We are a small firm that builds work vehicles to order. A parcel operator wants a driverless delivery vehicle with lockers, to run on public streets from its depot to recipients' doors, winter included.

1. Volume: 50 a year, all for this operator.
2. Size, over everything: microcar class, 2,500 mm long, 1,300 wide, 2,000 high.
3. Load: five parcels for five recipients, each up to 30 kg and 270 x 320 x 500 mm. Nobody may get at another's parcel.
4. Recipients stand on the kerb, to the vehicle's left. Locker doors lie between 500 and 1,550 mm above the road; nobody reaches deeper than 700 mm.
5. Speed 15 km/h, held fully laden on a 5 % climb. It starts laden on a dry 15 % ramp.
6. It turns within an 8 m circle, measured over the body.
7. Four hours' work on one charge, half of it driving, at -15 to 35 °C, in rain, snow and road salt. Our customer's chargers give 58 V DC, 30 A, with a pilot contact.
8. A touch anywhere across the front, a bystander on either side or a broken safety wire stops it. Laden from 15 km/h, that takes at most 2.5 m on dry road and 5 m on packed snow.
9. Ice ruts 30 mm deep must not bottom the suspension.
10. Empty mass under 500 kg, for the recovery trailer.
11. With a dead battery, staff can still open every locker and tow the vehicle.
12. Parts the operator stocks: 12 x 4 rims with 130/60-12 winter tyres, 460 mm across, four M12 x 1.5 studs on 100 mm; a lidar 82 mm across, on two M5 screws 44 apart, which must see all round; two antennas with 5/8-11 threads, under open sky.
13. Selling price €60,000. Tooling for the whole vehicle: €40,000 at most.
14. We are a sheet and tube shop. Our ageing oven takes 1.5 x 1.2 x 0.5 m. Two pairs of fitters must be able to work at the same time.

---

**What the load asks of four small wheels**

I aim for 420 kg empty, 570 kg with parcels, and size the running gear for 600 kg. That averages 1.5 kN a wheel standing, and I take three times that, 4.5 kN, for a hard bump. A stop at 0.7 g needs 600 x 9.81 x 0.7 = 4.1 kN at the road.

Rolling takes about 2 % of the weight, 118 N. A 5 % climb adds 294 N and a 15 % ramp 873 N. So the drive must give 412 N steadily at 15 km/h and 991 N to start.

**Five doors in a short band**

The doors may occupy 1,050 mm of height, and about 1,520 mm of length is left between nose and tail. A parcel needs a door pitch of about 370 x 390. Five in one row would take 1,850 mm and five in one column 1,950, so neither fits. Three columns of two do, and the sixth place carries the touch screen.

The doors lie from 617 to 1,395 above the road. A cell is at least 356 high and 302 wide between hinge and latch, and its back is 614 from the outside. Each latch's lead and release cable run through a closed tube to the room behind the cells, so no recipient can reach the next latch.

The latch's geared motor gives 0.9 N m at the pawl, 2.4 at peak. With a parcel leaning on the door, the pawl needs about 0.5 N m greased and 1.1 dry.

**Steel below, aluminium above**

A single welded aluminium body would be lighter, but the rear springs decide against it. They push up on the upper rails 460 behind the frame's last uprights. In an 80 x 40 x 3 tube that gives 4.5 kN x 460 / 13,500 mm³ = 153 MPa. With one wheel alone in the bump, its spring's overhang would raise that to about 220 if the body gave no help. Steel S355 yields only at 355, though its welds' fatigue has still to be worked out; 6063 beside a weld doesn't bear it, and the body is too large for the oven. A steel frame also lets one pair of fitters build the chassis while the other builds the body.

The frame is sawn tube and laser-cut plate, welded in a jig, dip primed and powder coated. The members over the dampers are 60 x 30 x 3 in S355, at about 160 MPa in the same bump. They lie 13 under the deck, and full bump on both sides lifts the rear one by 10 at most.

The body's two hoops are 30 x 30 x 2 tube, bent soft. Each fits the oven alone, so it is aged before welding. Everything else in the cage is sawn or laser cut, and sees no oven.

**Ruts under one wheel at a time**

A rigid front axle would be cheaper, but a 30 mm rut under one wheel tilts both by 2 degrees, and a rack on the frame would steer both with every bump. In front I use double wishbones of 12 mm plate. Behind, where nothing steers, a rigid axle on four links and a lateral rod carries motor, gears and brakes as one bought unit.

Travel is 40 each way. Full payload uses 6 to 7 of it on average, but about 11 at the left front wheel, as the parcels lie some 240 left of the middle. That would leave 29 there, 1 less than a rut is deep, so a 4 mm packing ring lies under that wheel's spring. It lifts the body there by about 6, and 40 - 11 + 6 = 35 remain. A rubber buffer takes the end of the stroke.

Knuckles are milled and hubs turned from C45. At 100 of each a year, casting tools would eat tooling money that the covers need.

**One motor, one rack**

Hub motors without gears would each need 169 N m. One motor of 20 N m peak through 18:1 does the same work: 20 x 18 x 0.94 = 338 N m, or 1,470 N at the tyre. Rated torque gives 587 N. A spring-applied brake of 20 N m on the motor holds 1,565 N. The axle's ball bearings carry about 1.7 kN on average, as the wheels overhang them by 40, against a rating of about 14 kN.

The wheels turn 35 degrees inside and 27 outside. Turning them on the spot on dry road takes about 70 N m each, or 1.5 kN at the rack near the middle. The steering motor gives 1.2 x 18 x 0.7 / 0.009 = 1,680 N, and 4,200 at peak. At full lock the inner lever shortens to 43 mm and the rack needs about 2.3 kN, which is peak duty.

At that lock the front tyre's edge swings out past the covers, so the front arches are open. The skirts cover the rear wheels down to 180 above the road.

**Stopping when something breaks**

Both stop buttons, the bumper's sensing edge and the safety computer's watchdog lie in two closed loops. A broken wire therefore acts like a pressed button. The drive drops out and an anti-lock unit brakes all four wheels. The front wheels give 360 N m each; on the disc's eight M6 screws that is 360 / 0.035 / 8 = 1.3 kN apiece, of the 1.7 that friction holds.

**Covers for the tooling money**

Injection tools for covers over a metre long would break the €40,000 at once, and hand-laid laminate costs hours on every vehicle. So nose, tail, lower front and lower rear consist of flat fields and round corners that unroll: they are cut from 3 mm ASA and bent hot over plain forms. Only roof, nose cap, skirts and wheel covers are vacuum formed.

ASA moves more than aluminium. Over 40 K the roof shifts by 72 x 10⁻⁶ x 40 x 700 = 2 mm at the ends of its 1,400 mm seat, so it lies on elastic adhesive 5 thick. The skirts slide on sleeves round their screws.

The lidar stands on a pedestal at the front of the roof, with the antennas behind it.

**Battery, leads and heat**

The computers and lamps draw about 370 W from the pack, and driving on the level about 610 W more. Four hours with two of driving make 2.7 kWh, or 3.9 if snow doubles the rolling drag. A heated 51.2 V, 100 Ah iron-phosphate pack holds 5.1 kWh. It lies low between the axles.

Filtered air at 70 m³/h carries off the rack's 150 W with a rise of about 7 K, or 15 with the sun on the nose; the computers must be rated for the 50 °C that follow.

Every lead that passes the deck parts there at one of ten sealed sockets. The motor's leads are tied to a bar on the frame, so the axle's travel doesn't work their plugs on the frame.

**Building it and getting back in**

The chassis gets its suspension, steering, axle, electrics and wheels. Meanwhile the cage is welded, its shelves are riveted in after the last weld, and doors, rack and upper covers follow. The body drops over two pilot pins and is held from below by eight M10 bolts, whose holes let them float by 3. Lower covers, nose and bumper go on last.

For service the nose comes off once its catches and a hidden latch are open, a hatch opens in the tail, and the battery slides out to the left once that skirt is off.

**Check against the brief**

- Size: met, 2,255 x 1,200 x 1,868.
- Parcels: met, 302 x 356 clear and 560 deep behind the posts, each in a closed cell.
- Door heights and reach: met, 617 to 1,395, and 614.
- Speed and climbs: met by calculation, 587 N against 412 and 1,470 against 991.
- Turning: met, 7.0 m over the bumper's corner.
- Four hours: met by calculation with a new, warm pack, 3.9 kWh against 5.1. Not shown at -15 °C: what heating, cold and age take of the rest must be calculated. The heating and the sealing against rain and salt are to be tested.
- Stopping: estimated at 1.9 m dry and 4.2 m on packed snow; to be tested. On ice it is nearer 9.5 m.
- Stop signals: met for bystanders on both sides and for broken wires, but missed for a touch above the bumper. The side buttons lie 458 above the road, under the 600 that ISO 13850 recommends, and must move up from the skirts to the walls above. The bumper's strip and the beam behind it reach the full width of its front, as a strip that ended inside the foam would stop 43 short of each side; this is to be tested at the corners. Sensing mats in the same loops must cover the lower front and the nose, stand proud round the lamps and leave the camera's window free. How they bend round the corners, where their leads run and which plug parts them where the nose comes off has still to be worked out.
- Ruts: met by calculation, with 35 left at the left front wheel against 30 when fully laden. Without the packing ring it would be 29. The 5 to spare leave something for the mats' weight and for parcels that lie against their doors.
- Mass: 420 kg estimated; to be weighed.
- Dead battery: met for the lockers, whose pull cables sit behind the key-locked screen. Towing isn't met yet: the brake has a release lever there and the frame four towing eyes, but the dead steering must follow the tow. The kingpins have no caster to turn it, so a tow bar that steers the wheels has to be designed and tested.
- Stocked wheels, lidar, antennas and charger: met, except that the lidar's mast hides a narrow strip of sky from the front antenna. That antenna must move back, which lowers the strip but doesn't clear it, so the operator has still to be asked how much is allowed.
- Oven and fitters: met. A hoop is about 1.12 x 1.04 m, and chassis and body are built apart.
- Price and tooling: not costed; quotes for 50 a year are needed before release. Hot-bent covers, sawn tube and bought axle, steering and latches serve them.
- Public streets: approval isn't shown; the operator must ask the authority for its terms.

Trade-offs, and what they leave open:

- There is no anti-roll bar. The laden body would lean about 6.5 degrees at 1 g and tip at about 0.55 g, or 0.47 toward the lockers' side, where the parcels lie, so the controller limits cornering to 0.3 g.
- A dry latch works above its motor's rated torque, 1.1 N m against 0.9. This stays open: the latch needs a stronger motor or lasting grease.
- The bumper has 52 mm of foam in front, far less than the stopping distance, and at its sides the steel beam's ends lie only about 18 deep. How far it limits harm isn't shown; 245 mm of the allowed length are free for deeper foam. The sensors must avoid the contact. So the safety computer must cap the speed to what stops within the distance seen to be clear, on ice too, which costs time on slippery days. This is to be tested with a child-sized dummy, also close to the nose.

The model that follows doesn't yet contain the sensing mats, the raised stop buttons or the speed cap. No vehicle may go out on the street until the mats and these buttons are fitted and the speed cap has passed its test.

design.py (build123d, millimetres) builds the pieces and their assembly, and ends with product, the parts list, where each made piece names the folder of its shop programs. Its other words: bodies: what moves as one, the first standing still; joins: how the copies of a body hold; joints: a tree, each at 0 in the pose drawn; stops: copies that meet at the end of a range; loops: pins that close a linkage; couples: gears, screws, belts and cables; rolls: how it runs on the floor; springs: their two ends; cables: drawn only; order: each copy with the way it comes from, and how far; show: about six seconds of the product at work; along: threaded on before the wire is fixed; bends: pressed aside as the other moves; carries: the load of its use; yearly: how many are made in a year; spec: the ratings, loads, sizes and flows of such a product; drives: what moves each axis; tools: tool points with their payload. Part 1 of 6:

FILE: design.py
"""Autonomous locker delivery vehicle. x points to the rear, the lockers face -y, the origin is on the road under the front axle."""
import math
from functools import cache

from build123d import *


# ---------------------------------------------------------------- sizes: outside
WHEELBASE, TRACK, TYRE_D, TYRE_W = 1400, 880, 460, 130
AXLE_Z = TYRE_D / 2
SILL, BELT, EAVE = 180, 553, 1438  # heights: the skirt's lower edge, its upper edge, the roof's seam
HALF, NOSE, TAIL = 569, -410, 1770  # the walls at the belt
LEAN, TAIL_LEAN, CORNERS = 1.5, 3, (150, 190)  # the corners: at the nose, at the tail
ROOF_R, NOSE_RUN, TAIL_RUN, CROWN_CORNER = 200, 200, 240, 280
ROOF = EAVE + ROOF_R
SHELL, PANEL, SEAM = 3, 2, 1  # plastic covers, aluminium panels, half the gap between two covers
PILLAR_X, BOX_X, TAIL_X, SKIRT_X, SPAT_X = -108, -40, 1480, 17, 1427  # upright seams
ROOF_LAP, LAP_RAMP, LAP_GLUE = 30, 6, 0.15  # the roof's joggle under the nose cap
ARCH_Z, ARCH_R, ARCH_LIP = 222, 278, 10
SPAT_AT, SPAT_R, SPAT_RISE, SPAT_BLEND = (1412, 200), 283, 10, 24
SKIRT_DEPTH, EDGE_R = 52, 5
WHEEL_GAP_X, DRIVER_GAP = (1160, 1650), (28, -36)  # the lower flange is cut back along the rear wheel, and under each upper screw (width, floor)
TYRE_GAPS, TYRE_GAP_V = ((0, 110, 230, -20), (1410, 1580, 1650, -30)), (344, 536)  # the flanges are cut back over both tyres (start, knee, end, floor)
MAIN_KEY_AT = (480, 452)  # the main switch in the right skirt
STOP_AT, STOP_MOUTH, STOP_FLOOR, STOP_DEPTH = (1060, 458), 78, 58, 24
INLET_AT, INLET_W, INLET_H, INLET_R, INLET_PITCH = (393, 452), 78, 92, 12, (94, 70)
LAMP_Y, LAMP_Z, LAMP_D, LAMP_HOLE, LAMP_DEPTH, LAMP_PCD = 285, 379, 122, (150, 158, 68), 42, 104
LAMP_DIP, AIM_GAP = 0.6, 8  # the beams fall by 1 %; the lamps stand on their aiming springs
WINDOW_Z, WINDOW_H, WINDOW_TOP, WINDOW_FOOT, WINDOW_DEPTH = 1378, 84, 208, 184, 34
POCKET_AT, POCKET_W, POCKET_H, POCKET_DEPTH, POCKET_WALL = (142, 1331), 70, 112, 48, 3
CAMERA_RISE, CAMERA_PITCH = 26, 28
CAMERA_GUARD, GUARD_Y, GUARD_SCREW_Y, GUARD_SINK = (44, 46, 20), 55, 60, 4
POD_Z, POD_SCREWS = 1384, (-92, -72)
CATCH_Z, CATCH_RIVETS, KEEPER_X, KEEPER_PITCH = (618, 890, 1162), (-80, -68), -122, 12
RECESS_X, RECESS_Z, RECESS_DEPTH = (-18, 300), (640, 964), 270
TAIL_LAMP_Z, TAIL_LAMP_SCREWS, TAIL_LAMP_LEAD = 592, (270, 350), 310
LIDAR_X, ANTENNA_X = 90, (495, 1360)
DRUM_D, DRUM_H, CONE_D, CONE_RIM, CONE_TOP_D, PEDESTAL_H, PEDESTAL_PITCH = 212, 50, 222, 12, 100, 136, (110, 80)
DRUM_FOOT, LIDAR_D, LIDAR_PITCH = 5, 82, 44
BUMPER_X, BUMPER_HALF, BUMPER_Z, BUMPER_H, BUMPER_T = (-466, -322), 596, 140, 60, 52
COVER_D, COVER_FLAT_D, COVER_FACE, COVER_RISE, COVER_T = 322, 288, 70, 12, 2.7

# ---------------------------------------------------------------- sizes: lockers and body
DOOR_X, DOOR_Z, COLUMN, ROW, DOOR_GAP, ROW_GAP = 340, 616, 370, 390, 5, 3  # an opening door's heel passes its neighbour by 2.2
DOOR_W, DOOR_H = COLUMN - DOOR_GAP, ROW - ROW_GAP
DOOR_DEPTH, DOOR_LIP, DOOR_T = 16, 8, 1.5
LINTEL_Z = 1416
SCREEN_U, SCREEN_W, SCREEN_H, SCREEN_RIM, KEY_U = 177, 262, 210, 8, 326
PIVOT_U, PIVOT_N, DOOR_OPEN = 5, -6, 100  # the hinge's pin, from the door's edge and face
RIB_T, FITTING_T, SEAL_T, HINGE_L, HINGE_U, HINGE_PITCH = 5, 2, 6, 366, 32, 100
KNUCKLE_L, KNUCKLE_COUNT = 16, 5  # of a hinge's frame leaf
STRIKER_U, STRIKER_T, STRIKER_SCREWS, LATCH_PITCH, PAWL_AT, PAWL_LIFT = 338, 3, (15, 29), 76, (0, -52), 30
TUBE, TUBE_WALL, POST_N, CELL_N = 30, 2, -20, -610  # the cage's tube; face of the door posts, back of the cells within an arm's reach
CELL_T, SHELF_LIP, POST_WALL, POST_R, JAMB_W = 2, 20, 4, 1, 12
HATCH_V, HATCH_W, HATCH_H, HATCH_LAP, HATCH_SEAL_T = 980, 400, 440, 36, 2.4  # the service opening in the tail
BACKING_T, SEAM_STRIP_V, THIN_SEAL_T = 12, (560, 1364), 3  # plastic frames and strips bonded behind the covers
COVER_HOLE, WASHER_T, CLINCH_HOLE = 14, 1.6, {5: 6.4, 6: 8.7}  # plastic covers slide on their sleeves as they warm
DECK_T, BED, BEAD_W = 3, 5, 18  # the covers lie on an elastic bed: 40 K moves the roof's ends by 2, which is 40 % of it
WALL_BEAD_V = (570, 1390)
RIB_DEPTH, PANEL_RIB_T, NOSE_RIBS, TAIL_RIBS = 45, 6, (790, (780, 1030, 1290)), (710, (660, 1250))  # length and heights
SHELF_RIVET_W, SHELF_RIVET_DROP = (-110, -330, -550), 12
DUCT, DUCT_WALL, DUCT_V, LATCH_BACK, OUTLET_PITCH, OUTLET_L = 25, 1.5, 14, -84, 9, 10  # a latch's lead and release cable leave its back side by side
PULL_V, PULL_PITCH, PULL_HOLE, PULL_L = 1350, 50, 10.5, 18  # the release pulls behind the screen
LEVER_AT, LEVER_PITCH, LEVER_PIN, LEVER_L, LEVER_ARM, LEVER_LIFT = (790, 1180), (44, 110), 30, 270, 50, 25  # the spring brake's release lever, beside them
RELEASE_AT = (LEVER_AT[0], 250)  # where its cable passes the deck
NOSE_PIN_Z, NOSE_PIN_NECK, NOSE_BOLT_TRAVEL = 16, 16, 6  # the nose's hidden latch
AIR_IN, AIR_OUT, FILTER_CUT = (560, 300), (-160, 0), 125  # above the battery's tray; between the rails, under the rack
DECK_TOP = BELT + DECK_T
WAIST_RAIL_V, EAVE_RAIL_V = 1000, 1422
ROOF_BEAM_X, ROOF_BEAM_Y, ROOF_PLATE, CLEAT_X = (-60, 1484), 70, (160, 110, 4), (0, 1400)
LINER_R, LINER_Y, LINER_BEND = 300, (350, 510), 150
LINER_STAY, LINER_STAY_WALL, LINER_STAY_L, LINER_RIVET_Z = 25, 1.5, 320, (250, 290)
SPAT_SCREW_X, SPAT_TONGUE, SPAT_NOTCH, SPAT_LEDGE_N = 1672, 24, (16, -58), -100  # the ledge that holds the spat, and its notch round the spat's rim (width, floor)
SKIRT_SCREW_X, SKIRT_SCREW_Y, STAY_X, STAY_N = (320, 600, 880, 1150, 1390), 530, (480, 920), -22
BRACKET_LEG, BRACKET_HOLE, BRACKET_Y, BRACKET_X = 40, 26, 200, (-150, 1520)
SIGNAL_PORT, POWER_PORT, PORT_THREAD, PORT_FLANGE, PORT_PLUG = 16, 25, 12, 4, 24  # every lead from chassis to body is parted at a sealed socket in the deck
DECK_PORTS = {"supply": (250, 235), "left button": (250, -175), "right button": (250, 175), "bus": (180, -60), "coils": (180, -15), "edge loop": (130, -60), "brake demand": (130, -15),
              "edge supply": (80, -60), "left lamp": (80, -15), "right lamp": (80, 48)}
PORT_D = {name: POWER_PORT if name == "supply" else SIGNAL_PORT for name in DECK_PORTS}
WIRE_HOLE, DECK_HOLE, HOSE_HOLE, ROOF_HOLE = 20, 10, 14, 16  # for cable bushes; each lead passes with its plug on
RACK_X, RACK_HALF, RACK_SHELF_Z, RACK_T, BOBBIN_H = (-290, -30), 240, 200, 3, 20
BOBBINS = [(x, y) for x in (-260, -60) for y in (-200, 200)]
LOCK_BOARD, LOCK_BOARD_AT, STOP_BOARD, STOP_BOARD_AT, BOARD_EDGE = (130, 80), (960, 1170), (100, 70), (-160, 190), 5
BOARD_T, STANDOFF = 1.6, 12
LOCK_PLUGS = [(44 - 22 * k, 32) for k in range(5)] + [(-40, -31), (34, -31)]  # five latches, supply, bus
STOP_PLUGS = [(-32, 27), (-28, -27), (0, -27), (28, -27), (-2, 27), (23, 27), (-17, 27)]  # coils, left button, bumper, right button, supply, safety computer, brake unit

# ---------------------------------------------------------------- sizes: chassis
RAIL_W, RAIL_H, RAIL_WALL, RAIL_Y = 40, 60, 2.5, 130
HIGH_H, DAMPER_H, HIGH_WALL, DRAIN_D = 80, 30, 3, 10  # depth of the upper rails and of the damper members, and their wall
LOW_Z, HIGH_Z, PAD_T = 150, 470, 3  # middles of the lower and the upper rails
CROSS_Z = HIGH_Z + (HIGH_H + RAIL_W) / 2
LOW_RAIL_X, HIGH_RAIL_X = (-359, 1010), (-360, 1710)
END_CROSS, MID_CROSS, DAMPER_CROSS = ((-330, 1680), 660), ((365, 1030), 1020), ((0, 1490), 680)  # places and length
MOUNT_IN, MOUNT_WASHER, MOUNT_SHANK = 40, (28, 4), 26  # the body's bolts, from a cross member's end
MOUNT_HOLE, MOUNT_ACCESS, SPACER_BORE, SPACER_D = 16, 35, 17, 30  # all that such a bolt passes lets it float by 3 each way
PILOT_Y, PILOT_D = 400, 12  # the pins that lead the body onto the frame
TOW_X, TOW_Z, TOW_T, END_STAY_Z, REAR_STAY_X = (-270, 1610), 130, 10, 235, 1700
POST_X, HANGER_X = (-330, -60, 60), MID_CROSS[0][1]
BUMPER_PITCH, BUMPER_HOSE_Y = 70, -60
TRAVEL = 40  # at the wheel, each way
KINGPIN_Y, KINGPIN_LEAN, BALL_RISE = TRACK / 2 - 70, 8, 80
PIVOT_Y, PIVOT_L, BUSH_RIM, PIVOT_T, BRACKET_T, FORK_PLAY = 185, 130, 5, 6, 4, 0.4
ARM_T, ARM_FACE, BALL_SCREW_IN, BALL_SCREW_PITCH = 12, 4, (35, 67), 28  # the face toward the knuckle, from the pivot
KNUCKLE, KNUCKLE_END, KNUCKLE_PITCH = 50, 58, 44
BEARING_V, BEARING_W, HUB_FACE, HUB_D, HUB_PILOT, STUD_PCD, DISC_PCD, DISC_D, DISC_T = 50, 37, 105, 82, 60, 100, 70, 190, 4  # outward from the kingpin
BEARING_PRESS, STUD_HOLE, STUD_L, SEAT_RISE = 0.04, 13, 25, 3  # seat P7; wheel studs M12 x 1.5 and the rim's raised 60 degree seats
STUB_WASHER = (17, 35, 5)  # DIN 6340
HUB_NUT_H, HUB_WASHER, BEARING_SEAL = 23, (37, 3), (44, 1)  # the hub's nut with its washer; the bearing's seals, and how far they lie back
TONE_PCD, SPEED_SENSOR_D, SPEED_SENSOR_GAP = 112, 10, 1  # the disc's holes and the sensor that counts them
DISC_PILOT, CIRCLIP_T, CIRCLIP_GROOVE = 58, 2, (55, 2.15)  # DIN 472 for a bore of 52
DOWEL_D, DOWEL_BORE, DOWEL_L, DOWEL_SEAT = 14, 10.5, 12, 6.3  # the sleeves round a caliper's screws
STEER_ARM, STEER_IN, STEER_T, RACK_AT, RACK_END, RACK_TRAVEL = 95, 24, 10, 110, 170, 45  # 35 degrees inside, 27 outside
EYE_W, EYE_OUT, EYE_NECK = 36, 30, 36  # a rod end's sleeve; its eye from a clevis's back and from its link
TIE_Z = AXLE_Z + (STEER_T + EYE_W) / 2
DAMPER_Y, REAR_DAMPER_X, FRONT_STROKE = (280, 208), DAMPER_CROSS[0][1], 20
BUFFER_L, BUFFER_SQUEEZE, HELPER_H = 20, 7, 14  # a damper's bump stop, and its helper spring lying shut
PACKING_T = 4  # the ring under the left front spring, on the parcels' side
LINK_Y, LINK_RISE, AXLE_TUBE_D, AXLE_PLATE_T = 300, 80, 50, 5
PANHARD_Y, PANHARD_Z = 200, 370
GEAR_SLOPE, STAGE_1, STAGE_2, GEARBOX_Y = 20, (1.5, 17, 68), (2, 16, 72), (-114, -6)  # module and teeth: 18 to 1
TRAY_X, TRAY_HALF, TRAY_T = (320, 1000), 380, 3
CLIP_RISE, CORRIDOR_Y, INLET_LEAD_X, INLET_LEAD_Y = 10, 505, 760, -410  # a cable over its clip's foot; the ways behind the cells and to the charge socket
CABLE_BAR_Z, PHASE_Y, BRAKE_LEAD_Y, ENCODER_LEAD_Y = 385, (80, 105, 130), 215, 240  # where the motor's leads leave the frame
TRUNK_X, TRUNK_Z = (240, 630), 490  # the cables' way between the upper rails
GEAR_BOLTS, GEAR_PLATE_X, BRAKE_PLATE_X, PLATE_T = [(x, y) for x in (108, 168) for y in (-45, 45)], (88, 196), (-300, -100), 5
PINION_R, WORM_WHEEL_R, WORM_R, WORM_RISE, WORM_RATIO = 9, 36, 8, 47, 18

# Bought boxes: length, width, height, sockets, cooling fins; their middle on the plate that carries them
BOXES = {
    "Battery": ((360, 580, 215), 4, False, (525, 0)),
    "Inverter": ((200, 140, 70), 8, True, (855, 30)),
    "Chassis controller": ((160, 110, 45), 12, False, (855, 215)),
    "Backup battery": ((150, 96, 98), 2, False, (898, 325)),
    "Main relay": ((52, 76, 56), 4, False, (760, 330)),
    "Backup fuse": ((60, 72, 36), 6, False, (610, 335)),
    "Steering relay": ((52, 76, 56), 3, False, (470, 335)),
    "Standstill relay": ((52, 76, 36), 3, False, (376, 335)),
    "Contactor": ((56, 60, 70), 3, False, (785, -76)),
    "Fuse": ((84, 66, 36), 7, False, (915, -77)),
    "Charge relay": ((56, 60, 56), 3, False, (915, -195)),
    "Service switch": ((70, 70, 60), 4, False, (790, -195)),
    "Converter": ((160, 110, 55), 3, True, (855, -305)),
    "Brake unit": ((130, 126, 110), 9, False, (-200, 25)),
    "Edge relay": ((60, 54, 30), 3, False, (-200, -75)),
    "Driving computer": ((200, 280, 90), 13, True, (-160, -40)),
    "Safety computer": ((150, 120, 50), 8, True, (-160, -165)),
    "Satellite receiver": ((110, 70, 32), 4, False, (-160, -55)),
    "Router": ((110, 70, 28), 4, False, (-160, 25)),
    "Ethernet switch": ((110, 76, 30), 6, False, (-160, 106)),
    "Power distributor": ((130, 270, 50), 15, False, (130, 230)),
    "Speaker": ((100, 100, 60), 1, False, (130, -200)),
}
EAR, EAR_T, SOCKET_D, SOCKET_H, SOCKET_PITCH = 16, 3, 14, 14, 17
POWER_SOCKET_D, POWER_SOCKETS = 18, {"Converter": (1,), "Backup battery": (0,), "Main relay": (0, 3), "Backup fuse": range(5), "Steering relay": (0, 2),
                                     "Chassis controller": (2, 5, 10, 11), "Brake unit": (4,), "Power distributor": (1,)}  # for the heavy 12 V leads

# ---------------------------------------------------------------- features
CUT, COMMON = Mode.SUBTRACT, Mode.INTERSECT
SIDES = (-1, 1)
X, Y, Z = Vector(1, 0, 0), Vector(0, 1, 0), Vector(0, 0, 1)


def sin(angle):
    return math.sin(math.radians(angle))


def cos(angle):
    return math.cos(math.radians(angle))


def tan(angle):
    return math.tan(math.radians(angle))


def outline(corners):
    """A sketch through corners (u, v) or (u, v, radius)."""
    with BuildSketch() as sketch:
        Polygon(*[c[:2] for c in corners], align=None)
        for u, v, *radius in corners:
            if radius and radius[0] > 0:
                fillet(sketch.vertices().sort_by_distance((u, v))[0], radius[0])
    return sketch.face()


def span(u0, u1, v0, v1, r=0):
    return [(u0, v0, r), (u1, v0, r), (u1, v1, r), (u0, v1, r)]


def plan_view(x0, x1, half, nose_r, tail_r):
    return [(x0, -half, nose_r), (x1, -half, tail_r), (x1, half, tail_r), (x0, half, nose_r)]


def about(centre, w, h, r=0):
    return span(centre[0] - w / 2, centre[0] + w / 2, centre[1] - h / 2, centre[1] + h / 2, r)


def grid(pitch_u, pitch_v, centre=(0, 0)):
    """Two or four places about a centre."""
    return sorted({(centre[0] + a * pitch_u / 2, centre[1] + b * pitch_v / 2) for a in SIDES for b in SIDES})


def circle(pcd, count, start=0):
    return [(pcd / 2 * cos(start + 360 * k / count), pcd / 2 * sin(start + 360 * k / count)) for k in range(count)]


def beside(path, gap):
    """The path that runs gap to the left of this one; each corner's radius follows."""
    ways = [(Vector(b[:2]) - Vector(a[:2])).normalized() for a, b in zip(path, path[1:])]
    out = []
    for corner, a, b in zip(path, ways[:1] + ways, ways + ways[-1:]):
        q = Vector(corner[:2]) + Z.cross(a + b) * (gap / (1 + a.dot(b)))
        out.append((q.X, q.Y, *[r - math.copysign(1, a.cross(b).Z) * gap for r in corner[2:]]))
    return out


def slab(corners, w0, w1, plane=Plane.XY, mode=Mode.ADD, taper=0):
    """Extrudes an outline from w0 to w1 along the plane's normal."""
    extrude(plane.offset(w0) * outline(corners), abs(w1 - w0), dir=plane.z_dir * math.copysign(1, w1 - w0), taper=taper, mode=mode)


def rounds(centres, d, w0, w1, plane=Plane.XY, mode=Mode.ADD):
    """Extrudes circles from w0 to w1."""
    with BuildSketch(plane.offset(w0)) as sketch:
        with Locations(*centres):
            Circle(d / 2)
    extrude(sketch.sketch, w1 - w0, mode=mode)


def holes(centres, d, w0, w1, plane=Plane.XY):
    rounds(centres, d, w0, w1, plane, CUT)


def spin(profile, plane=Plane.XY, mode=Mode.ADD):
    """Revolves a profile of (radius, height) about the plane's normal."""
    revolve(plane * (Plane.XZ * outline(profile)), Axis(plane.origin, plane.z_dir), mode=mode)


def fold(path, t, w0, w1, plane=Plane.XY, mode=Mode.ADD):
    """Sheet of thickness t to the left of a path with its bend radii."""
    slab(path + beside(path, t)[::-1], w0, w1, plane, mode)


def box_tube(w, h, wall, length, r=None):
    """Rectangular tube along z, about its middle."""
    r = r or wall + 1
    slab(about((0, 0), w, h, r), -length / 2, length / 2)
    slab(about((0, 0), w - 2 * wall, h - 2 * wall, r - wall), -length / 2, length / 2, mode=CUT)


def face_at(point, normal=Z, across=None):
    return Plane(point, x_dir=across, z_dir=normal)


def leaning(foot, out, lean):
    """A wall's plane: u to the right as seen from outside, v up the wall and equal to z at the belt, w outward."""
    normal, across = out * cos(lean) + Z * sin(lean), Z.cross(out)
    return Plane(Vector(*foot, BELT) - normal.cross(across) * BELT, x_dir=across, z_dir=normal)


ORIGIN = [(0, 0)]
LEFT, RIGHT = leaning((0, -HALF), -Y, LEAN), leaning((0, HALF), Y, LEAN)
FRONT, REAR = leaning((NOSE, 0), -X, LEAN), leaning((TAIL, 0), X, TAIL_LEAN)
WALL = {-1: LEFT, 1: RIGHT}  # on these, u = -side * x
EAVE_HALF = HALF - (EAVE - BELT) * tan(LEAN)


def on(plane, u, v, w=0):
    return plane.from_local_coords((u, v, w))


def over(plane, u, v, w=0):
    """The plane, moved to one of its points."""
    return Plane(on(plane, u, v, w), x_dir=plane.x_dir, z_dir=plane.z_dir)


# ---------------------------------------------------------------- covers
@cache
def hull(grow=0):
    """The four leaning walls with their round corners."""
    with BuildPart() as body:
        slab(span(NOSE - 100, TAIL + 100, -HALF - 100, HALF + 100), SILL - 30, EAVE + 30)
        for wall in (LEFT, RIGHT, FRONT, REAR):
            split(bisect_by=wall.offset(grow), keep=Keep.BOTTOM)
        for end, radius in zip((0, -1), CORNERS):
            fillet(body.edges().filter_by(lambda e: abs(e.tangent_at(0).Z) > 0.9).group_by(Axis.X, tol_digits=0)[end], radius + grow)
    return body.part


def wrapped(x0, x1, z0, z1, arch=None, inset=0):
    """The sheet that covers the walls within these bounds, less a wheel arch (centre, radius)."""
    with BuildPart() as bounds:
        slab(span(x0, x1, -2 * HALF, 2 * HALF), z0, z1)
        if arch:
            holes([arch[0]], 2 * arch[1], -2 * HALF, 2 * HALF, Plane.XZ)
    return Solid.thicken(Shell((hull(-inset).shell() & bounds.part).faces()), -SHELL)


@cache
def crown(wall=0):
    """The roof from nose to tail: quarter ellipses that rise from the eave, with corners that soften toward the top."""
    front, back = NOSE + (EAVE - BELT) * tan(LEAN), TAIL - (EAVE - BELT) * tan(TAIL_LEAN)
    sections = []
    with BuildPart() as body:
        for step in range(-1, 13):
            up = sin(7.5 * step)
            out = cos(7.5 * max(step, 0)) * (1 - up * tan(LEAN))
            x0, x1 = front + NOSE_RUN - (NOSE_RUN - wall) * out, back - TAIL_RUN + (TAIL_RUN - wall) * out
            radii = [CROWN_CORNER - (CROWN_CORNER - radius + wall) * out for radius in CORNERS]
            sections.append(Plane.XY.offset(EAVE + (ROOF_R - wall) * up) * outline(plan_view(x0, x1, EAVE_HALF - ROOF_R + (ROOF_R - wall) * out, *radii)))
        loft(sections)
    return body.part


def crown_part(wall, x0, x1):
    with BuildPart() as body:
        add(crown(wall))
        slab(span(x0, x1, -HALF, HALF), EAVE - 20, ROOF + 10, mode=COMMON)
    return body.part


LAP_X = BOX_X - SEAM - ROOF_LAP


def roof_body(wall, start):
    """The roof as a solid; at the seam a ramp takes it in by the nose cap's thickness."""
    seam = BOX_X - SEAM + wall / 4
    lap, main = crown_part(wall + SHELL + LAP_GLUE, start, seam), crown_part(wall, seam + LAP_RAMP, TAIL + 50)
    with BuildPart() as body:
        add(lap)
        loft([lap.faces().filter_by(Plane.YZ).sort_by(Axis.X)[-1], main.faces().filter_by(Plane.YZ).sort_by(Axis.X)[0]], ruled=True)
        add(main)
    return body.part


ROOF_PLATE_LEAD = (0, 30)
PEDESTAL_SCREWS = grid(*PEDESTAL_PITCH)


def make_nose_cap():
    with BuildPart() as cap:
        add(crown())
        add(crown(SHELL), mode=CUT)
        slab(span(NOSE - 50, BOX_X - SEAM, -HALF, HALF), EAVE + SEAM, ROOF + 10, mode=COMMON)
    return cap.part


def make_roof():
    with BuildPart() as roof:
        add(roof_body(0, LAP_X))
        split(bisect_by=Plane.XY.offset(EAVE + SEAM), keep=Keep.TOP)
        add(roof_body(SHELL, LAP_X - 10), mode=CUT)
        holes([(LIDAR_X + u, v) for u, v in PEDESTAL_SCREWS], 5.5, ROOF - 10, ROOF + 1)
        holes([(x, 0) for x in ANTENNA_X], 17, ROOF - 10, ROOF + 1)
        holes([(x + ROOF_PLATE_LEAD[0], ROOF_PLATE_LEAD[1]) for x in (LIDAR_X, *ANTENNA_X)], ROOF_HOLE, ROOF - 10, ROOF + 1)
    return roof.part


def window(grow=0):
    """The outline of the front camera's window, about its middle."""
    top, foot, h, r = WINDOW_TOP / 2 + grow, WINDOW_FOOT / 2 + grow, WINDOW_H / 2 + grow, 10 + grow
    return [(-foot, -h, r), (foot, -h, r), (top, h, r), (-top, h, r)]


def make_nose():
    with BuildPart() as nose:
        add(wrapped(NOSE - 50, PILLAR_X - SEAM, BELT + SEAM, EAVE))
        slab(window(0.3), -SHELL - 1, 1, over(FRONT, 0, WINDOW_Z), CUT)
        for side in SIDES:
            holes([p for z in CATCH_Z for p in grid(0, KEEPER_PITCH, (-side * KEEPER_X, z))], 3.2, -SHELL - 1, 1, WALL[side])
    return nose.part


def make_eave_strip():
    """Bonded in the nose cap; the nose's upper edge bears on it, and rain that enters the seam runs down and out past the deck."""
    with BuildPart() as strip:
        add(wrapped(NOSE - 50, PILLAR_X - 2 * SEAM, EAVE - 14, EAVE + 7, inset=SHELL + 0.25))
    return strip.part


def make_tail_strip():
    """Bonded behind the seam of tail and roof."""
    with BuildPart() as strip:
        add(wrapped(TAIL_X + SEAM, TAIL + 50, EAVE - 24, EAVE + 7, inset=SHELL + LAP_GLUE))
    return strip.part


def panel_rib(length):
    """Bonded on edge behind a flat field, from one round corner to the other: 50 N in its middle bends it by 2."""
    half = length / 2
    with BuildPart() as rib:
        slab([(-half, 0), (half, 0), (half, 15), (half - 120, RIB_DEPTH, 100), (120 - half, RIB_DEPTH, 100), (-half, 15)], -PANEL_RIB_T / 2, PANEL_RIB_T / 2)
    return rib.part


def make_nose_rib():
    return panel_rib(NOSE_RIBS[0])


def make_tail_rib():
    return panel_rib(TAIL_RIBS[0])


def bead(length):
    """Elastic adhesive, as it lies between the cage and a plastic cover."""
    with BuildPart() as bed:
        slab(about((0, 0), length, BEAD_W), 0, BED)
    return bed.part


def make_roof_bead():
    return bead(CLEAT_X[1] - CLEAT_X[0])


def make_wall_bead():
    return bead(WALL_BEAD_V[1] - WALL_BEAD_V[0])


def make_seam_strip():
    """Bonded behind a pillar; it keeps the nose's edge flush."""
    with BuildPart() as strip:
        slab(about((PILLAR_X + 6, 0), 32, SEAM_STRIP_V[1] - SEAM_STRIP_V[0], 3), -2 * SHELL, -SHELL)
    return strip.part


def make_nose_seal():
    """Lies in the seam, where the catches squeeze it by a third."""
    with BuildPart() as seal:
        slab(about((PILLAR_X + SEAM - THIN_SEAL_T / 2, 0), THIN_SEAL_T, EAVE - BELT - SEAM), -SHELL, 0)
    return seal.part


POD_LEAD = (sum(POD_SCREWS) / 2, POD_Z - 16)


def make_pillar():
    """The black strip behind the nose; turned over, it serves the other side."""
    with BuildPart() as strip:
        slab(span(PILLAR_X + SEAM, BOX_X - SEAM, BELT + SEAM, EAVE), -SHELL, 0)
        holes([(x, z) for x in CATCH_RIVETS for z in CATCH_Z], 3.2, -SHELL, 0)
        holes([(x, POD_Z) for x in POD_SCREWS], 4.5, -SHELL, 0)
        holes([POD_LEAD], 9, -SHELL, 0)
    return strip.part


def make_lower_front():
    with BuildPart() as cover:
        add(wrapped(NOSE - 50, SKIRT_X - SEAM / 2, SILL, BELT, ((0, ARCH_Z), ARCH_R - 2)))
        for side in SIDES:
            slab(about((side * LAMP_Y, LAMP_Z), *LAMP_HOLE), -SHELL - 1, 1, FRONT, CUT)
    return cover.part


def make_lower_rear():
    with BuildPart() as cover:
        add(wrapped(SPAT_X + SEAM, TAIL + 50, SILL, BELT, (SPAT_AT, SPAT_R + 4)))
    return cover.part


def pocket(centre=(0, 0), grow=0):
    return about(centre, POCKET_W + 2 * grow, POCKET_H + 2 * grow, 3 + grow)


HATCH_SCREWS = grid(HATCH_W + 28, HATCH_H + 28) + grid(HATCH_W + 28, 0) + grid(0, HATCH_H + 28)


def hatch(grow, r):
    return about((0, 0), HATCH_W + 2 * grow, HATCH_H + 2 * grow, r)


def make_hatch():
    """Behind it lie the screws of the tail lamps, the rear camera and the rear antenna."""
    with BuildPart() as lid:
        slab(hatch(HATCH_LAP, 21), WASHER_T, WASHER_T + PANEL)
        holes(HATCH_SCREWS, 8, WASHER_T, WASHER_T + PANEL)
    return lid.part


def make_hatch_seal():
    """Squeezed by a third when the hatch sits on its washers."""
    with BuildPart() as seal:
        slab(hatch(HATCH_LAP - 1, 20), WASHER_T - HATCH_SEAL_T, WASHER_T)
        slab(hatch(HATCH_LAP - 11, 10), WASHER_T - HATCH_SEAL_T, WASHER_T, mode=CUT)
    return seal.part


def make_hatch_frame():
    with BuildPart() as frame:
        slab(hatch(HATCH_LAP - 6, 16), -SHELL - BACKING_T, -SHELL)
        slab(hatch(0, 20), -SHELL - BACKING_T, -SHELL, mode=CUT)
        holes(HATCH_SCREWS, 7, -SHELL - BACKING_T, -SHELL)  # for inserts M6
    return frame.part


def make_tail():
    with BuildPart() as tail:
        add(wrapped(TAIL_X + SEAM / 2, TAIL + 50, BELT + SEAM, EAVE))
        slab(pocket((0, POCKET_AT[1])), -SHELL - 1, 1, REAR, CUT)  # rear camera
        slab(hatch(0, 20), -SHELL - 1, 1, over(REAR, 0, HATCH_V), CUT)
        holes(HATCH_SCREWS, 6.4, -SHELL - 1, 1, over(REAR, 0, HATCH_V))
        holes([(s * y, TAIL_LAMP_Z) for s in SIDES for y in TAIL_LAMP_SCREWS], 4.5, -SHELL - 1, 1, REAR)
        holes([(s * TAIL_LAMP_LEAD, TAIL_LAMP_Z) for s in SIDES], 12, -SHELL - 1, 1, REAR)
    return tail.part


@cache
def skirt_body(wall=0):
    """The left skirt as a solid, on its wall's plane: a drafted tray with the spat, the arch and the stop button's dish."""
    deep = -SKIRT_DEPTH - 30 - wall
    spread, draft = -deep * tan(LEAN), LEAN
    with BuildPart() as body:
        slab(span(SKIRT_X + SEAM / 2 + wall - spread + SKIRT_DEPTH * tan(draft), SPAT_X - SEAM - wall + spread - SKIRT_DEPTH * tan(draft), SILL - 40, BELT - wall + spread), deep, -wall, taper=draft)
        fillet([e for e in body.edges() if e.center().Z > deep + 1], EDGE_R - wall)
        rim = [(SPAT_R - 1 + spread, deep), (SPAT_R - 1, 1, 8), (SPAT_R - SPAT_BLEND, SPAT_RISE, 30), (0, SPAT_RISE)]
        spin(beside(rim, wall) + [(0, deep)], face_at((*SPAT_AT, 0)))
        if wall:
            fillet(body.edges().filter_by(lambda e: e.length > SKIRT_DEPTH).sort_by_distance((SPAT_X, SPAT_AT[1] + SPAT_R, deep / 2))[0], wall)
        floor = face_at((0, SILL + wall, 0), (0, cos(draft), -sin(draft)), X)
        split(bisect_by=floor, keep=Keep.TOP)
        lip = [(ARCH_R - ARCH_LIP - spread, deep - 5), (ARCH_R - ARCH_LIP, -8, 8), (ARCH_R + ARCH_LIP, 8)]
        spin(beside(lip, -wall) + [(0, 8), (0, deep - 5)], face_at((0, ARCH_Z, 0)), CUT)
        fillet([e for e in body.faces().filter_by(floor).sort_by(Axis.Y)[0].edges() if e.center().Z > deep + 1], EDGE_R - wall)
        dish = [(0, -STOP_DEPTH), (STOP_FLOOR / 2, -STOP_DEPTH, 4), (STOP_MOUTH - STOP_FLOOR / 2, STOP_DEPTH)]
        spin(beside(dish, -wall) + [(0, STOP_DEPTH)], face_at((*STOP_AT, 0)), CUT)
    return body.part


def skirt_shell():
    level = Plane.XY.location * LEFT.location.inverse()  # the road, as the wall's plane sees it
    add(skirt_body())
    add(skirt_body(SHELL), mode=CUT)
    split(bisect_by=Plane.XY.offset(-SKIRT_DEPTH), keep=Keep.TOP)
    holes([STOP_AT], 22.5, -SKIRT_DEPTH, 0)
    holes([(x, -SKIRT_SCREW_Y) for x in SKIRT_SCREW_X], COVER_HOLE, BELT - 10, BELT + 5, Plane(level))
    holes([(x, STAY_N) for x in (*STAY_X, SPAT_SCREW_X)], COVER_HOLE, -10, 10, SKIRT_FLOOR)
    for x0, x1, floor in FLANGE_GAPS:
        slab(span(x0, x1, SILL - 5, SILL + 10), floor, -SKIRT_DEPTH - 1, mode=CUT)
    for x0, knee, x1, floor in TYRE_GAPS:  # room for snow at full bump and lock
        slab([(x0, floor), (knee, floor), (x1, -SKIRT_DEPTH), (x0, -SKIRT_DEPTH - 10)], -TYRE_GAP_V[1], -TYRE_GAP_V[0], Plane.XZ, CUT)


# with the axle rolled from stop to stop, the wheel cover stays 30 clear of the lip that is left
FLANGE_GAPS = [(x - DRIVER_GAP[0] / 2, x + DRIVER_GAP[0] / 2, DRIVER_GAP[1]) for x in SKIRT_SCREW_X if x < WHEEL_GAP_X[0]] + [(*WHEEL_GAP_X, -2)]
SKIRT_FLOOR = face_at((0, SILL, 0), (0, -cos(LEAN), sin(LEAN)), X)  # the skirt's lower flange, seen from below: u = x, v outward


def make_skirt_left():
    with BuildPart() as skirt:
        skirt_shell()
        slab(about(INLET_AT, INLET_W, INLET_H, INLET_R), -SHELL - 1, 1, mode=CUT)
    return skirt.part


def make_skirt_right():
    with BuildPart() as skirt:
        skirt_shell()
        holes([MAIN_KEY_AT], 22.5, -SHELL, 0)
        mirror(about=Plane.YZ, mode=Mode.REPLACE)
    return skirt.part


FIELD_X = (DOOR_X - DOOR_GAP / 2, DOOR_X + 3 * COLUMN + DOOR_GAP / 2)
PANEL_X, PANEL_V = (BOX_X + SEAM, TAIL_X - SEAM / 2), (BELT + SEAM, EAVE - SEAM)


def make_side_panel():
    (x0, x1), (v0, v1), header = PANEL_X, PANEL_V, DOOR_X + COLUMN - SEAM
    sill = DOOR_Z - ROW_GAP / 2
    with BuildPart() as panel:
        slab([(x0, v0), (x1, v0), (x1, v1), (FIELD_X[1], v1), (FIELD_X[1], sill, 2), (FIELD_X[0], sill, 2), (FIELD_X[0], LINTEL_Z + SEAM, 2),
              (header, LINTEL_Z + SEAM), (header, v1), (x0, v1)], -PANEL, 0)
        slab(span(*RECESS_X, *RECESS_Z, 2), -PANEL, 0, mode=CUT)
        slab(pocket(POCKET_AT), -PANEL, 0, mode=CUT)
    return panel.part


def make_header():
    with BuildPart() as strip:
        slab(span(DOOR_X + COLUMN + SEAM, FIELD_X[1] - SEAM / 2, LINTEL_Z + SEAM, PANEL_V[1]), -PANEL, 0)
    return strip.part


def make_lintel():
    with BuildPart() as strip:
        slab(span(FIELD_X[0] + 2 * SEAM, FIELD_X[1] - 2 * SEAM, DOOR_Z + 2 * ROW + ROW_GAP / 2, LINTEL_Z - SEAM / 2), -PANEL, 0)
    return strip.part


def make_right_wall():
    with BuildPart() as panel:
        slab(span(-PANEL_X[1], -PANEL_X[0], *PANEL_V), -PANEL, 0)
        slab(pocket((-POCKET_AT[0], POCKET_AT[1])), -PANEL, 0, mode=CUT)
    return panel.part


RECESS = [(RECESS_Z[1], -PANEL), (RECESS_Z[1], -RECESS_DEPTH, 4), (RECESS_Z[0], -PANEL)]  # ceiling and sloping floor: (v, w)


def make_recess():
    start = Vector(RECESS[2]) + (Vector(RECESS[1][:2]) - Vector(RECESS[2])).normalized() * 0.1
    with BuildPart() as tray:
        fold([*RECESS[:2], (start.X, start.Y)], PANEL, *RECESS_X, Plane.YZ)
    return tray.part


def make_recess_cheek():
    lap = 6
    top, low = RECESS_Z[1] + lap, RECESS_Z[0] - 1.5 * lap
    deep = (top - low) * (RECESS_DEPTH - PANEL) / (RECESS_Z[1] - RECESS_Z[0])
    with BuildPart() as cheek:
        slab([(top, -PANEL), (top, -PANEL - deep, 8), (low, -PANEL, 1)], 0, PANEL)
    return cheek.part


def make_camera_pocket():
    """Bonded behind its panel; the camera is screwed to its floor."""
    floor = -POCKET_DEPTH - POCKET_WALL
    with BuildPart() as cup:
        slab(pocket(grow=POCKET_WALL), floor, 0)
        slab(pocket(grow=10), -POCKET_WALL, 0)
        slab(pocket(), -POCKET_DEPTH, 0, mode=CUT)
        slab([(-POCKET_H / 2, 0), (-POCKET_H / 2, -POCKET_DEPTH), (-POCKET_H / 2 + 22, -POCKET_DEPTH)], -POCKET_W / 2 - 1, POCKET_W / 2 + 1, Plane.YZ)  # sheds snow
        holes(grid(CAMERA_PITCH, 0, (0, CAMERA_RISE)), 3.4, floor, -POCKET_DEPTH)
        holes([(0, CAMERA_RISE)], 12, floor, -POCKET_DEPTH)
    return cup.part


GUARD_SCREWS = grid(2 * GUARD_SCREW_Y, 0)


def make_camera_bezel():
    """The camera is bedded on sealant over the only holes through its floor."""
    floor = -WINDOW_DEPTH - POCKET_WALL
    with BuildPart() as bezel:
        slab(window(10), 0, 2.5)
        chamfer(bezel.edges().group_by(Axis.Z)[-1], 1.5)
        slab(window(), floor, 0)
        slab(window(-POCKET_WALL), -WINDOW_DEPTH, 2.5, mode=CUT)
        rounds(GUARD_SCREWS, 10, floor - 12, floor)
        holes(GUARD_SCREWS, 3.4, floor - 9, -WINDOW_DEPTH)  # blind, so that no rain passes
        holes(grid(CAMERA_PITCH, 0), 3.4, floor, -WINDOW_DEPTH)
        holes(ORIGIN, 12, floor, -WINDOW_DEPTH)
    return bezel.part


def make_camera_guard():
    """One on each side of the front camera, with a sunk screw."""
    (w, h, depth), screw = CAMERA_GUARD, [(GUARD_SCREW_Y - GUARD_Y, 0)]
    with BuildPart() as guard:
        slab(about((0, 0), w, h, 8), 0, depth)
        fillet(guard.edges().group_by(Axis.Z)[-1], 2)
        slab(about((0, 0), w - 2 * POCKET_WALL, h - 2 * POCKET_WALL, 5), 0, depth - POCKET_WALL, mode=CUT)
        rounds(screw, 18, 0, depth)
        holes(screw, 13, depth - GUARD_SINK, depth)
        holes(screw, 4.8, 0, depth)
    return guard.part


LAMP_SCREWS = circle(LAMP_PCD, 3, 90)
LAMP_SEAT = Plane.XY.offset(-LAMP_DEPTH).rotated((LEAN + LAMP_DIP, 0, 0))  # in its bucket: the wall leans back, the beam points down


def make_lamp_bucket():
    w, h, r = LAMP_HOLE
    floor = -AIM_GAP - POCKET_WALL
    with BuildPart() as bucket:
        slab(about((0, 0), w - 0.6, h - 0.6, r - 0.3), -SHELL, 0)
        slab(about((0, 0), w + 20, h + 20, r + 10), -SHELL - 7, -SHELL)
        slab(about((0, 0), w - 12, h - 12, r - 6), -2 * LAMP_DEPTH, -SHELL)
        slab(about((0, 0), w - 18, h - 18, r - 9), -2 * LAMP_DEPTH, 0, mode=CUT)
        fillet(bucket.faces().sort_by(Axis.Z)[-1].inner_wires()[0].edges(), 7)
        slab(about((0, 0), w - 15, h - 15, r - 7.5), floor, -AIM_GAP, LAMP_SEAT)
        split(bisect_by=LAMP_SEAT.offset(floor), keep=Keep.TOP)
        holes(ORIGIN, 86, floor, -AIM_GAP, LAMP_SEAT)
        holes(LAMP_SCREWS, 5.5, floor, -AIM_GAP, LAMP_SEAT)
    return bucket.part


INLET_SCREWS = grid(*INLET_PITCH)


def make_inlet_frame():
    with BuildPart() as frame:
        slab(about((0, 0), INLET_W + 34, INLET_H + 24, 10), -BACKING_T, 0)
        slab(about((0, 0), INLET_W, INLET_H, INLET_R), -BACKING_T, 0, mode=CUT)
        holes(INLET_SCREWS, 3.3, -BACKING_T, 0)
    return frame.part


def make_pedestal_drum():
    with BuildPart() as drum:
        spin([(DRUM_D / 2 - SHELL, 0), (CONE_D / 2, 0), (CONE_D / 2, DRUM_FOOT, 2), (DRUM_D / 2, DRUM_FOOT, 2), (DRUM_D / 2, DRUM_H), (DRUM_D / 2 - SHELL, DRUM_H)])
    return drum.part


LIDAR_SCREWS = grid(LIDAR_PITCH, 0)
O_RING_R, O_RING_CORD, O_RING_GROOVE = 36.25, 2.5, (3.3, 2)  # squeezed by 20 % under the lidar


def make_pedestal_cone():
    inner, rim, top = DRUM_D / 2 - SHELL - 0.3, DRUM_H + CONE_RIM, PEDESTAL_H
    with BuildPart() as cone:
        spin([(inner - SHELL, DRUM_H - 6), (inner - 0.8, DRUM_H - 6), (inner, DRUM_H - 5), (inner, DRUM_H), (CONE_D / 2 - 2, DRUM_H), (CONE_D / 2, DRUM_H + 2), (CONE_D / 2, rim, 4),
              (CONE_TOP_D / 2, top, 5), (14, top), (14, top - 5), (CONE_TOP_D / 2 - 1, top - 5), (inner - SHELL, rim + 8)])
        rounds(PEDESTAL_SCREWS, 14, 0, top)
        spin([(0, 0), (CONE_D / 2, 0), (CONE_D / 2, rim, 4), (CONE_TOP_D / 2, top, 5), (0, top)], mode=COMMON)
        spin(about((O_RING_R, top), O_RING_GROOVE[0], 2 * O_RING_GROOVE[1]), mode=CUT)
        holes(PEDESTAL_SCREWS, 3.9, 0, 20)
        holes(LIDAR_SCREWS, 5.5, top - 5, top)
    return cone.part


BEAM_X = BUMPER_X[0] + BUMPER_T  # the front face of the bumper's beam
BEAM_HALF = BUMPER_HALF - 12  # the safety edge round its ends lies flush with the bumper's sides
SENSE_D = 16


def bumper_body():
    with BuildPart() as body:
        slab(about((0, 0), 2 * BUMPER_HALF + 8, BUMPER_H + 8), BUMPER_X[1], BUMPER_X[0], Plane.YZ, taper=1.5)
        fillet(body.edges().filter_by(Axis.Z).group_by(Axis.X)[0], 22)
        fillet([e for e in body.edges() if e.center().X < BUMPER_X[1] - 1 and abs(e.center().Z) > BUMPER_H / 2 - 1], 6)
    return body.part


def bumper_room():
    """What the core leaves free: the beam's place and the groove of the safety edge, which is open at the sides."""
    with BuildPart() as room:
        slab([(BEAM_X, -BEAM_HALF, 3), (BUMPER_X[1] + 1, -BEAM_HALF - 2), (BUMPER_X[1] + 1, BEAM_HALF + 2), (BEAM_X, BEAM_HALF, 3)], -BUMPER_H, BUMPER_H)
        slab(about((0, 0), 2 * (BEAM_HALF + SENSE_D + 10), SENSE_D + 6, 5), BUMPER_X[1] + 1, BEAM_X - SENSE_D, Plane.YZ, taper=1.5)
    return room.part


def make_bumper():
    with BuildPart() as foam:
        add(bumper_body())
        add(bumper_room(), mode=CUT)
    return foam.part


def cover_face(past=0):
    """The wheel cover's outer face, from its rim to the axis."""
    run = (COVER_D - COVER_FLAT_D) / 2
    return [(COVER_D / 2 + past * run / COVER_RISE, COVER_FACE - COVER_RISE - past), (COVER_FLAT_D / 2, COVER_FACE, 20), (0, COVER_FACE)]


def make_wheel_cover():
    with BuildPart() as cover:
        spin(cover_face(4) + beside(cover_face(4), COVER_T)[::-1])
        split(bisect_by=Plane.XY.offset(COVER_FACE - COVER_RISE), keep=Keep.TOP)
    return cover.part


# ---------------------------------------------------------------- doors: u from the hinged edge, v from the middle, w outward
RIB_W = -DOOR_T - RIB_T  # the rib's inner face
POST_MID = POST_N - TUBE / 2
POST_BACK = POST_N - TUBE
HINGE_POST_U, LATCH_POST_U = (TUBE - DOOR_GAP) / 2, COLUMN - (TUBE + DOOR_GAP) / 2  # the posts' faces on both sides of a cell
HINGE_SCREWS = [(HINGE_U, (k - 1.5) * HINGE_PITCH) for k in range(4)]
LATCH_SCREW_V = (5 - LATCH_PITCH / 2, 5 + LATCH_PITCH / 2)
KEY_SCREWS, SCREEN_FEET = grid(0, 40, (KEY_U, 0)), grid(0, 290, (SCREEN_U, 0))
VESA = grid(75, 75, (SCREEN_U, 0))  # VESA 75
SCREEN_BACK = -32
HINGE_SEAT = RIB_W - FITTING_T - 2.2  # the hinge's leaves squeeze their seal by 27 %


def door_pan():
    r, top, back, corner = 2 * DOOR_T, DOOR_H / 2, -DOOR_DEPTH, DOOR_W - DOOR_LIP - 1
    fold([(top - DOOR_LIP, back), (top, back, r), (top, 0, r), (-top, 0, r), (-top, back, r), (DOOR_LIP - top, back)], DOOR_T, 0, corner - DOOR_T, Plane.YZ)
    slab(span(corner - DOOR_T, corner, r + DOOR_T - top, top - r - DOOR_T), -DOOR_T, 0)  # between the bends' reliefs
    fold([(DOOR_W - DOOR_LIP, back), (DOOR_W, back, r), (DOOR_W, 0, r), (corner, 0)], DOOR_T, -top, top, Plane.XZ)
    slab([(0, PIVOT_N), (0, back), (7, back), (7, back + r + 1)], -DOOR_H, DOOR_H, Plane.XZ, CUT)


def make_door():
    with BuildPart() as door:
        door_pan()
    return door.part

def make_screen_door():
    with BuildPart() as door:
        door_pan()
        slab(about((SCREEN_U, 0), SCREEN_W - 2 * SCREEN_RIM + 1, SCREEN_H - 2 * SCREEN_RIM + 1, 3), -DOOR_T, 0, mode=CUT)
        holes([(KEY_U, 0)], 16.5, -DOOR_T, 0)
    return door.part


def rib_frame():
    slab(span(12, LATCH_POST_U - 2, -HINGE_L / 2, HINGE_L / 2, 3), RIB_W, -DOOR_T)
    slab(about((SCREEN_U, 0), 260, 250, 16), RIB_W, -DOOR_T, mode=CUT)
    holes(HINGE_SCREWS, 4, RIB_W, -DOOR_T)


def make_door_rib():
    with BuildPart() as rib:
        rib_frame()
        holes([(STRIKER_U, v) for v in STRIKER_SCREWS], 4, RIB_W, -DOOR_T)
    return rib.part


def make_screen_rib():
    with BuildPart() as rib:
        rib_frame()
        holes(KEY_SCREWS + SCREEN_FEET, 4, RIB_W, -DOOR_T)
        holes([(KEY_U, 0)], 17, RIB_W, -DOOR_T)
    return rib.part


def make_striker():
    half = STRIKER_T / 2
    with BuildPart() as striker:
        fold([(38, RIB_W), (-half, RIB_W, 2 * STRIKER_T), (-half, -44)], STRIKER_T, STRIKER_U - 12, STRIKER_U + 12, Plane.YZ)
        for side in SIDES:
            slab(about((STRIKER_U + side * 14, -38), 12, 40, 2), -STRIKER_T, STRIKER_T, Plane.XZ, CUT)
        slab(span(STRIKER_U - 4.5, STRIKER_U + 4.5, -39, -25, 1), -STRIKER_T, STRIKER_T, Plane.XZ, CUT)
        for v in STRIKER_SCREWS:
            slab(about((STRIKER_U, v), 4.5, 7.5, 2), RIB_W - STRIKER_T, RIB_W, mode=CUT)
    return striker.part


def make_cam_keeper():
    """Screwed to the post in a latch's place; the key's cam turns in behind it, so that no wall between the cells is pierced."""
    with BuildPart() as keeper:
        fold([(KEY_U + 12, POST_BACK), (LATCH_POST_U, POST_BACK, 2 * FITTING_T), (LATCH_POST_U, POST_N - 5)], FITTING_T, -LATCH_SCREW_V[1] - 8, 8 - LATCH_SCREW_V[0], Plane.XZ)
        holes([(v, POST_MID) for v in LATCH_SCREW_V], 4.5, LATCH_POST_U - FITTING_T, LATCH_POST_U, Plane.YZ)
    return keeper.part


def make_screen_bracket():
    foot, side = SCREEN_FEET[1][1] + 10, 116
    with BuildPart() as hat:
        fold([(foot, RIB_W), (side, RIB_W, 4), (side, SCREEN_BACK, 2), (-side, SCREEN_BACK, 2), (-side, RIB_W, 4), (-foot, RIB_W)], FITTING_T, SCREEN_U - 50, SCREEN_U + 50, Plane.YZ)
        holes(SCREEN_FEET + VESA, 4.5, SCREEN_BACK - FITTING_T, RIB_W)
        holes([(SCREEN_U, 0)], 24, SCREEN_BACK - FITTING_T, SCREEN_BACK)
    return hat.part


def make_hinge_seal():
    with BuildPart() as seal:
        slab(span(PIVOT_U + 4.5, HINGE_POST_U + 2, -HINGE_L / 2, HINGE_L / 2), HINGE_SEAT, HINGE_SEAT + THIN_SEAL_T)
    return seal.part


def make_door_seal():
    u, v, band = DOOR_W, DOOR_H / 2, DOOR_LIP
    with BuildPart() as seal:
        slab([(3, -v), (u, -v, 2), (u, v, 2), (3, v), (3, v - band), (u - band, v - band, 2), (u - band, band - v, 2), (3, band - v)], POST_N, POST_N + SEAL_T)
    return seal.part


# ---------------------------------------------------------------- cage and cells
def deck_v(w):
    """Where the deck's top lies on the left wall's plane, at the depth w."""
    return BELT + (DECK_T - w * sin(LEAN)) / cos(LEAN)


SILL_RAIL_V = deck_v(-PANEL - TUBE) + TUBE / 2
POST_V = (SILL_RAIL_V + TUBE / 2, EAVE_RAIL_V - TUBE / 2)
ROW_V = [DOOR_Z + (row + 0.5) * ROW for row in range(2)]
CELL_RAIL_V = (DOOR_Z, DOOR_Z + ROW, POST_V[1] - TUBE / 2)
CAGE_RAIL_L = TAIL_X - BOX_X - TUBE
BEAM_TOP = ROOF - SHELL - BED
HOOP_R = 182
FOOT_PLATE = (45, 50, 3)
HOOP_FOOT = on(RIGHT, 0, deck_v(-SHELL - BED - TUBE) + FOOT_PLATE[2] / cos(LEAN), -SHELL - BED - TUBE / 2)
HOOP_TOP = BEAM_TOP - 1.5 * TUBE
HOOP_KNEE = HOOP_FOOT.Y - (HOOP_TOP - HOOP_FOOT.Z) * tan(LEAN)
SHELF_W = COLUMN - CELL_T
CELL_BACK = CELL_N - 2 * CELL_T
SHELF_V = [v + TUBE / 2 for v in CELL_RAIL_V]
SHELF_RIVETS = [(v - SHELF_RIVET_DROP, w) for v in SHELF_V for w in SHELF_RIVET_W]
PULLS = [(DOOR_X + 1.5 * COLUMN + (k - 2.5) * PULL_PITCH, PULL_V) for k in range(6)]  # five lockers and the nose
SCREEN_LEAD, SCREEN_LOOP_W = (DOOR_X + COLUMN + 26, ROW_V[1] - 140), -76
LOCKERS = [(0, 0), (0, 1), (1, 0), (2, 0), (2, 1)]  # column and row; the sixth panel carries the screen
SCREEN_CELL = (1, 1)
DUCTS = [(DOOR_X + (column + 1) * COLUMN - (TUBE + DUCT) / 2, ROW_V[row] + DUCT_V) for column, row in LOCKERS]
DUCT_W = (CELL_BACK + 0.5, LATCH_BACK - 0.5)
LOCK_LEADS = [(LOCK_BOARD_AT[0] + 1.5 * u, LOCK_BOARD_AT[1] + math.copysign(90, v)) for u, v in LOCK_PLUGS]  # where the lock board's leads pass the cells' back
LEVER_SCREWS = grid(*LEVER_PITCH)


def make_hoop():
    with BuildPart() as hoop:
        with BuildLine(Plane.YZ):
            FilletPolyline((-HOOP_FOOT.Y, HOOP_FOOT.Z), (-HOOP_KNEE, HOOP_TOP), (HOOP_KNEE, HOOP_TOP), (HOOP_FOOT.Y, HOOP_FOOT.Z), radius=HOOP_R)
        with BuildSketch(face_at(HOOP_FOOT, RIGHT.y_dir, X)):
            RectangleRounded(TUBE, TUBE, TUBE_WALL + 1)
            RectangleRounded(TUBE - 2 * TUBE_WALL, TUBE - 2 * TUBE_WALL, 1, mode=CUT)
        sweep()
    return hoop.part


def make_foot_plate():
    with BuildPart() as plate:
        slab(about((0, 0), *FOOT_PLATE[:2], 3), 0, FOOT_PLATE[2])
    return plate.part


def make_cage_rail():
    with BuildPart() as rail:
        box_tube(TUBE, TUBE, TUBE_WALL, CAGE_RAIL_L)
        holes([(0, -100)], 4, 0, TUBE, Plane.XZ)  # vent
    return rail.part


def make_roof_beam():
    with BuildPart() as beam:
        box_tube(TUBE, TUBE, TUBE_WALL, ROOF_BEAM_X[1] - ROOF_BEAM_X[0])
    return beam.part


def make_door_post():
    middle = sum(POST_V) / 2
    with BuildPart() as post:
        box_tube(TUBE, TUBE, POST_WALL, POST_V[1] - POST_V[0], POST_R)
        holes([(0, v + dv - middle) for v in ROW_V for _, dv in HINGE_SCREWS], 4, 0, TUBE, Plane.YZ)
        holes([(0, v + dv - middle) for v in ROW_V for dv in LATCH_SCREW_V], 4, -TUBE, 0, Plane.YZ)
    return post.part
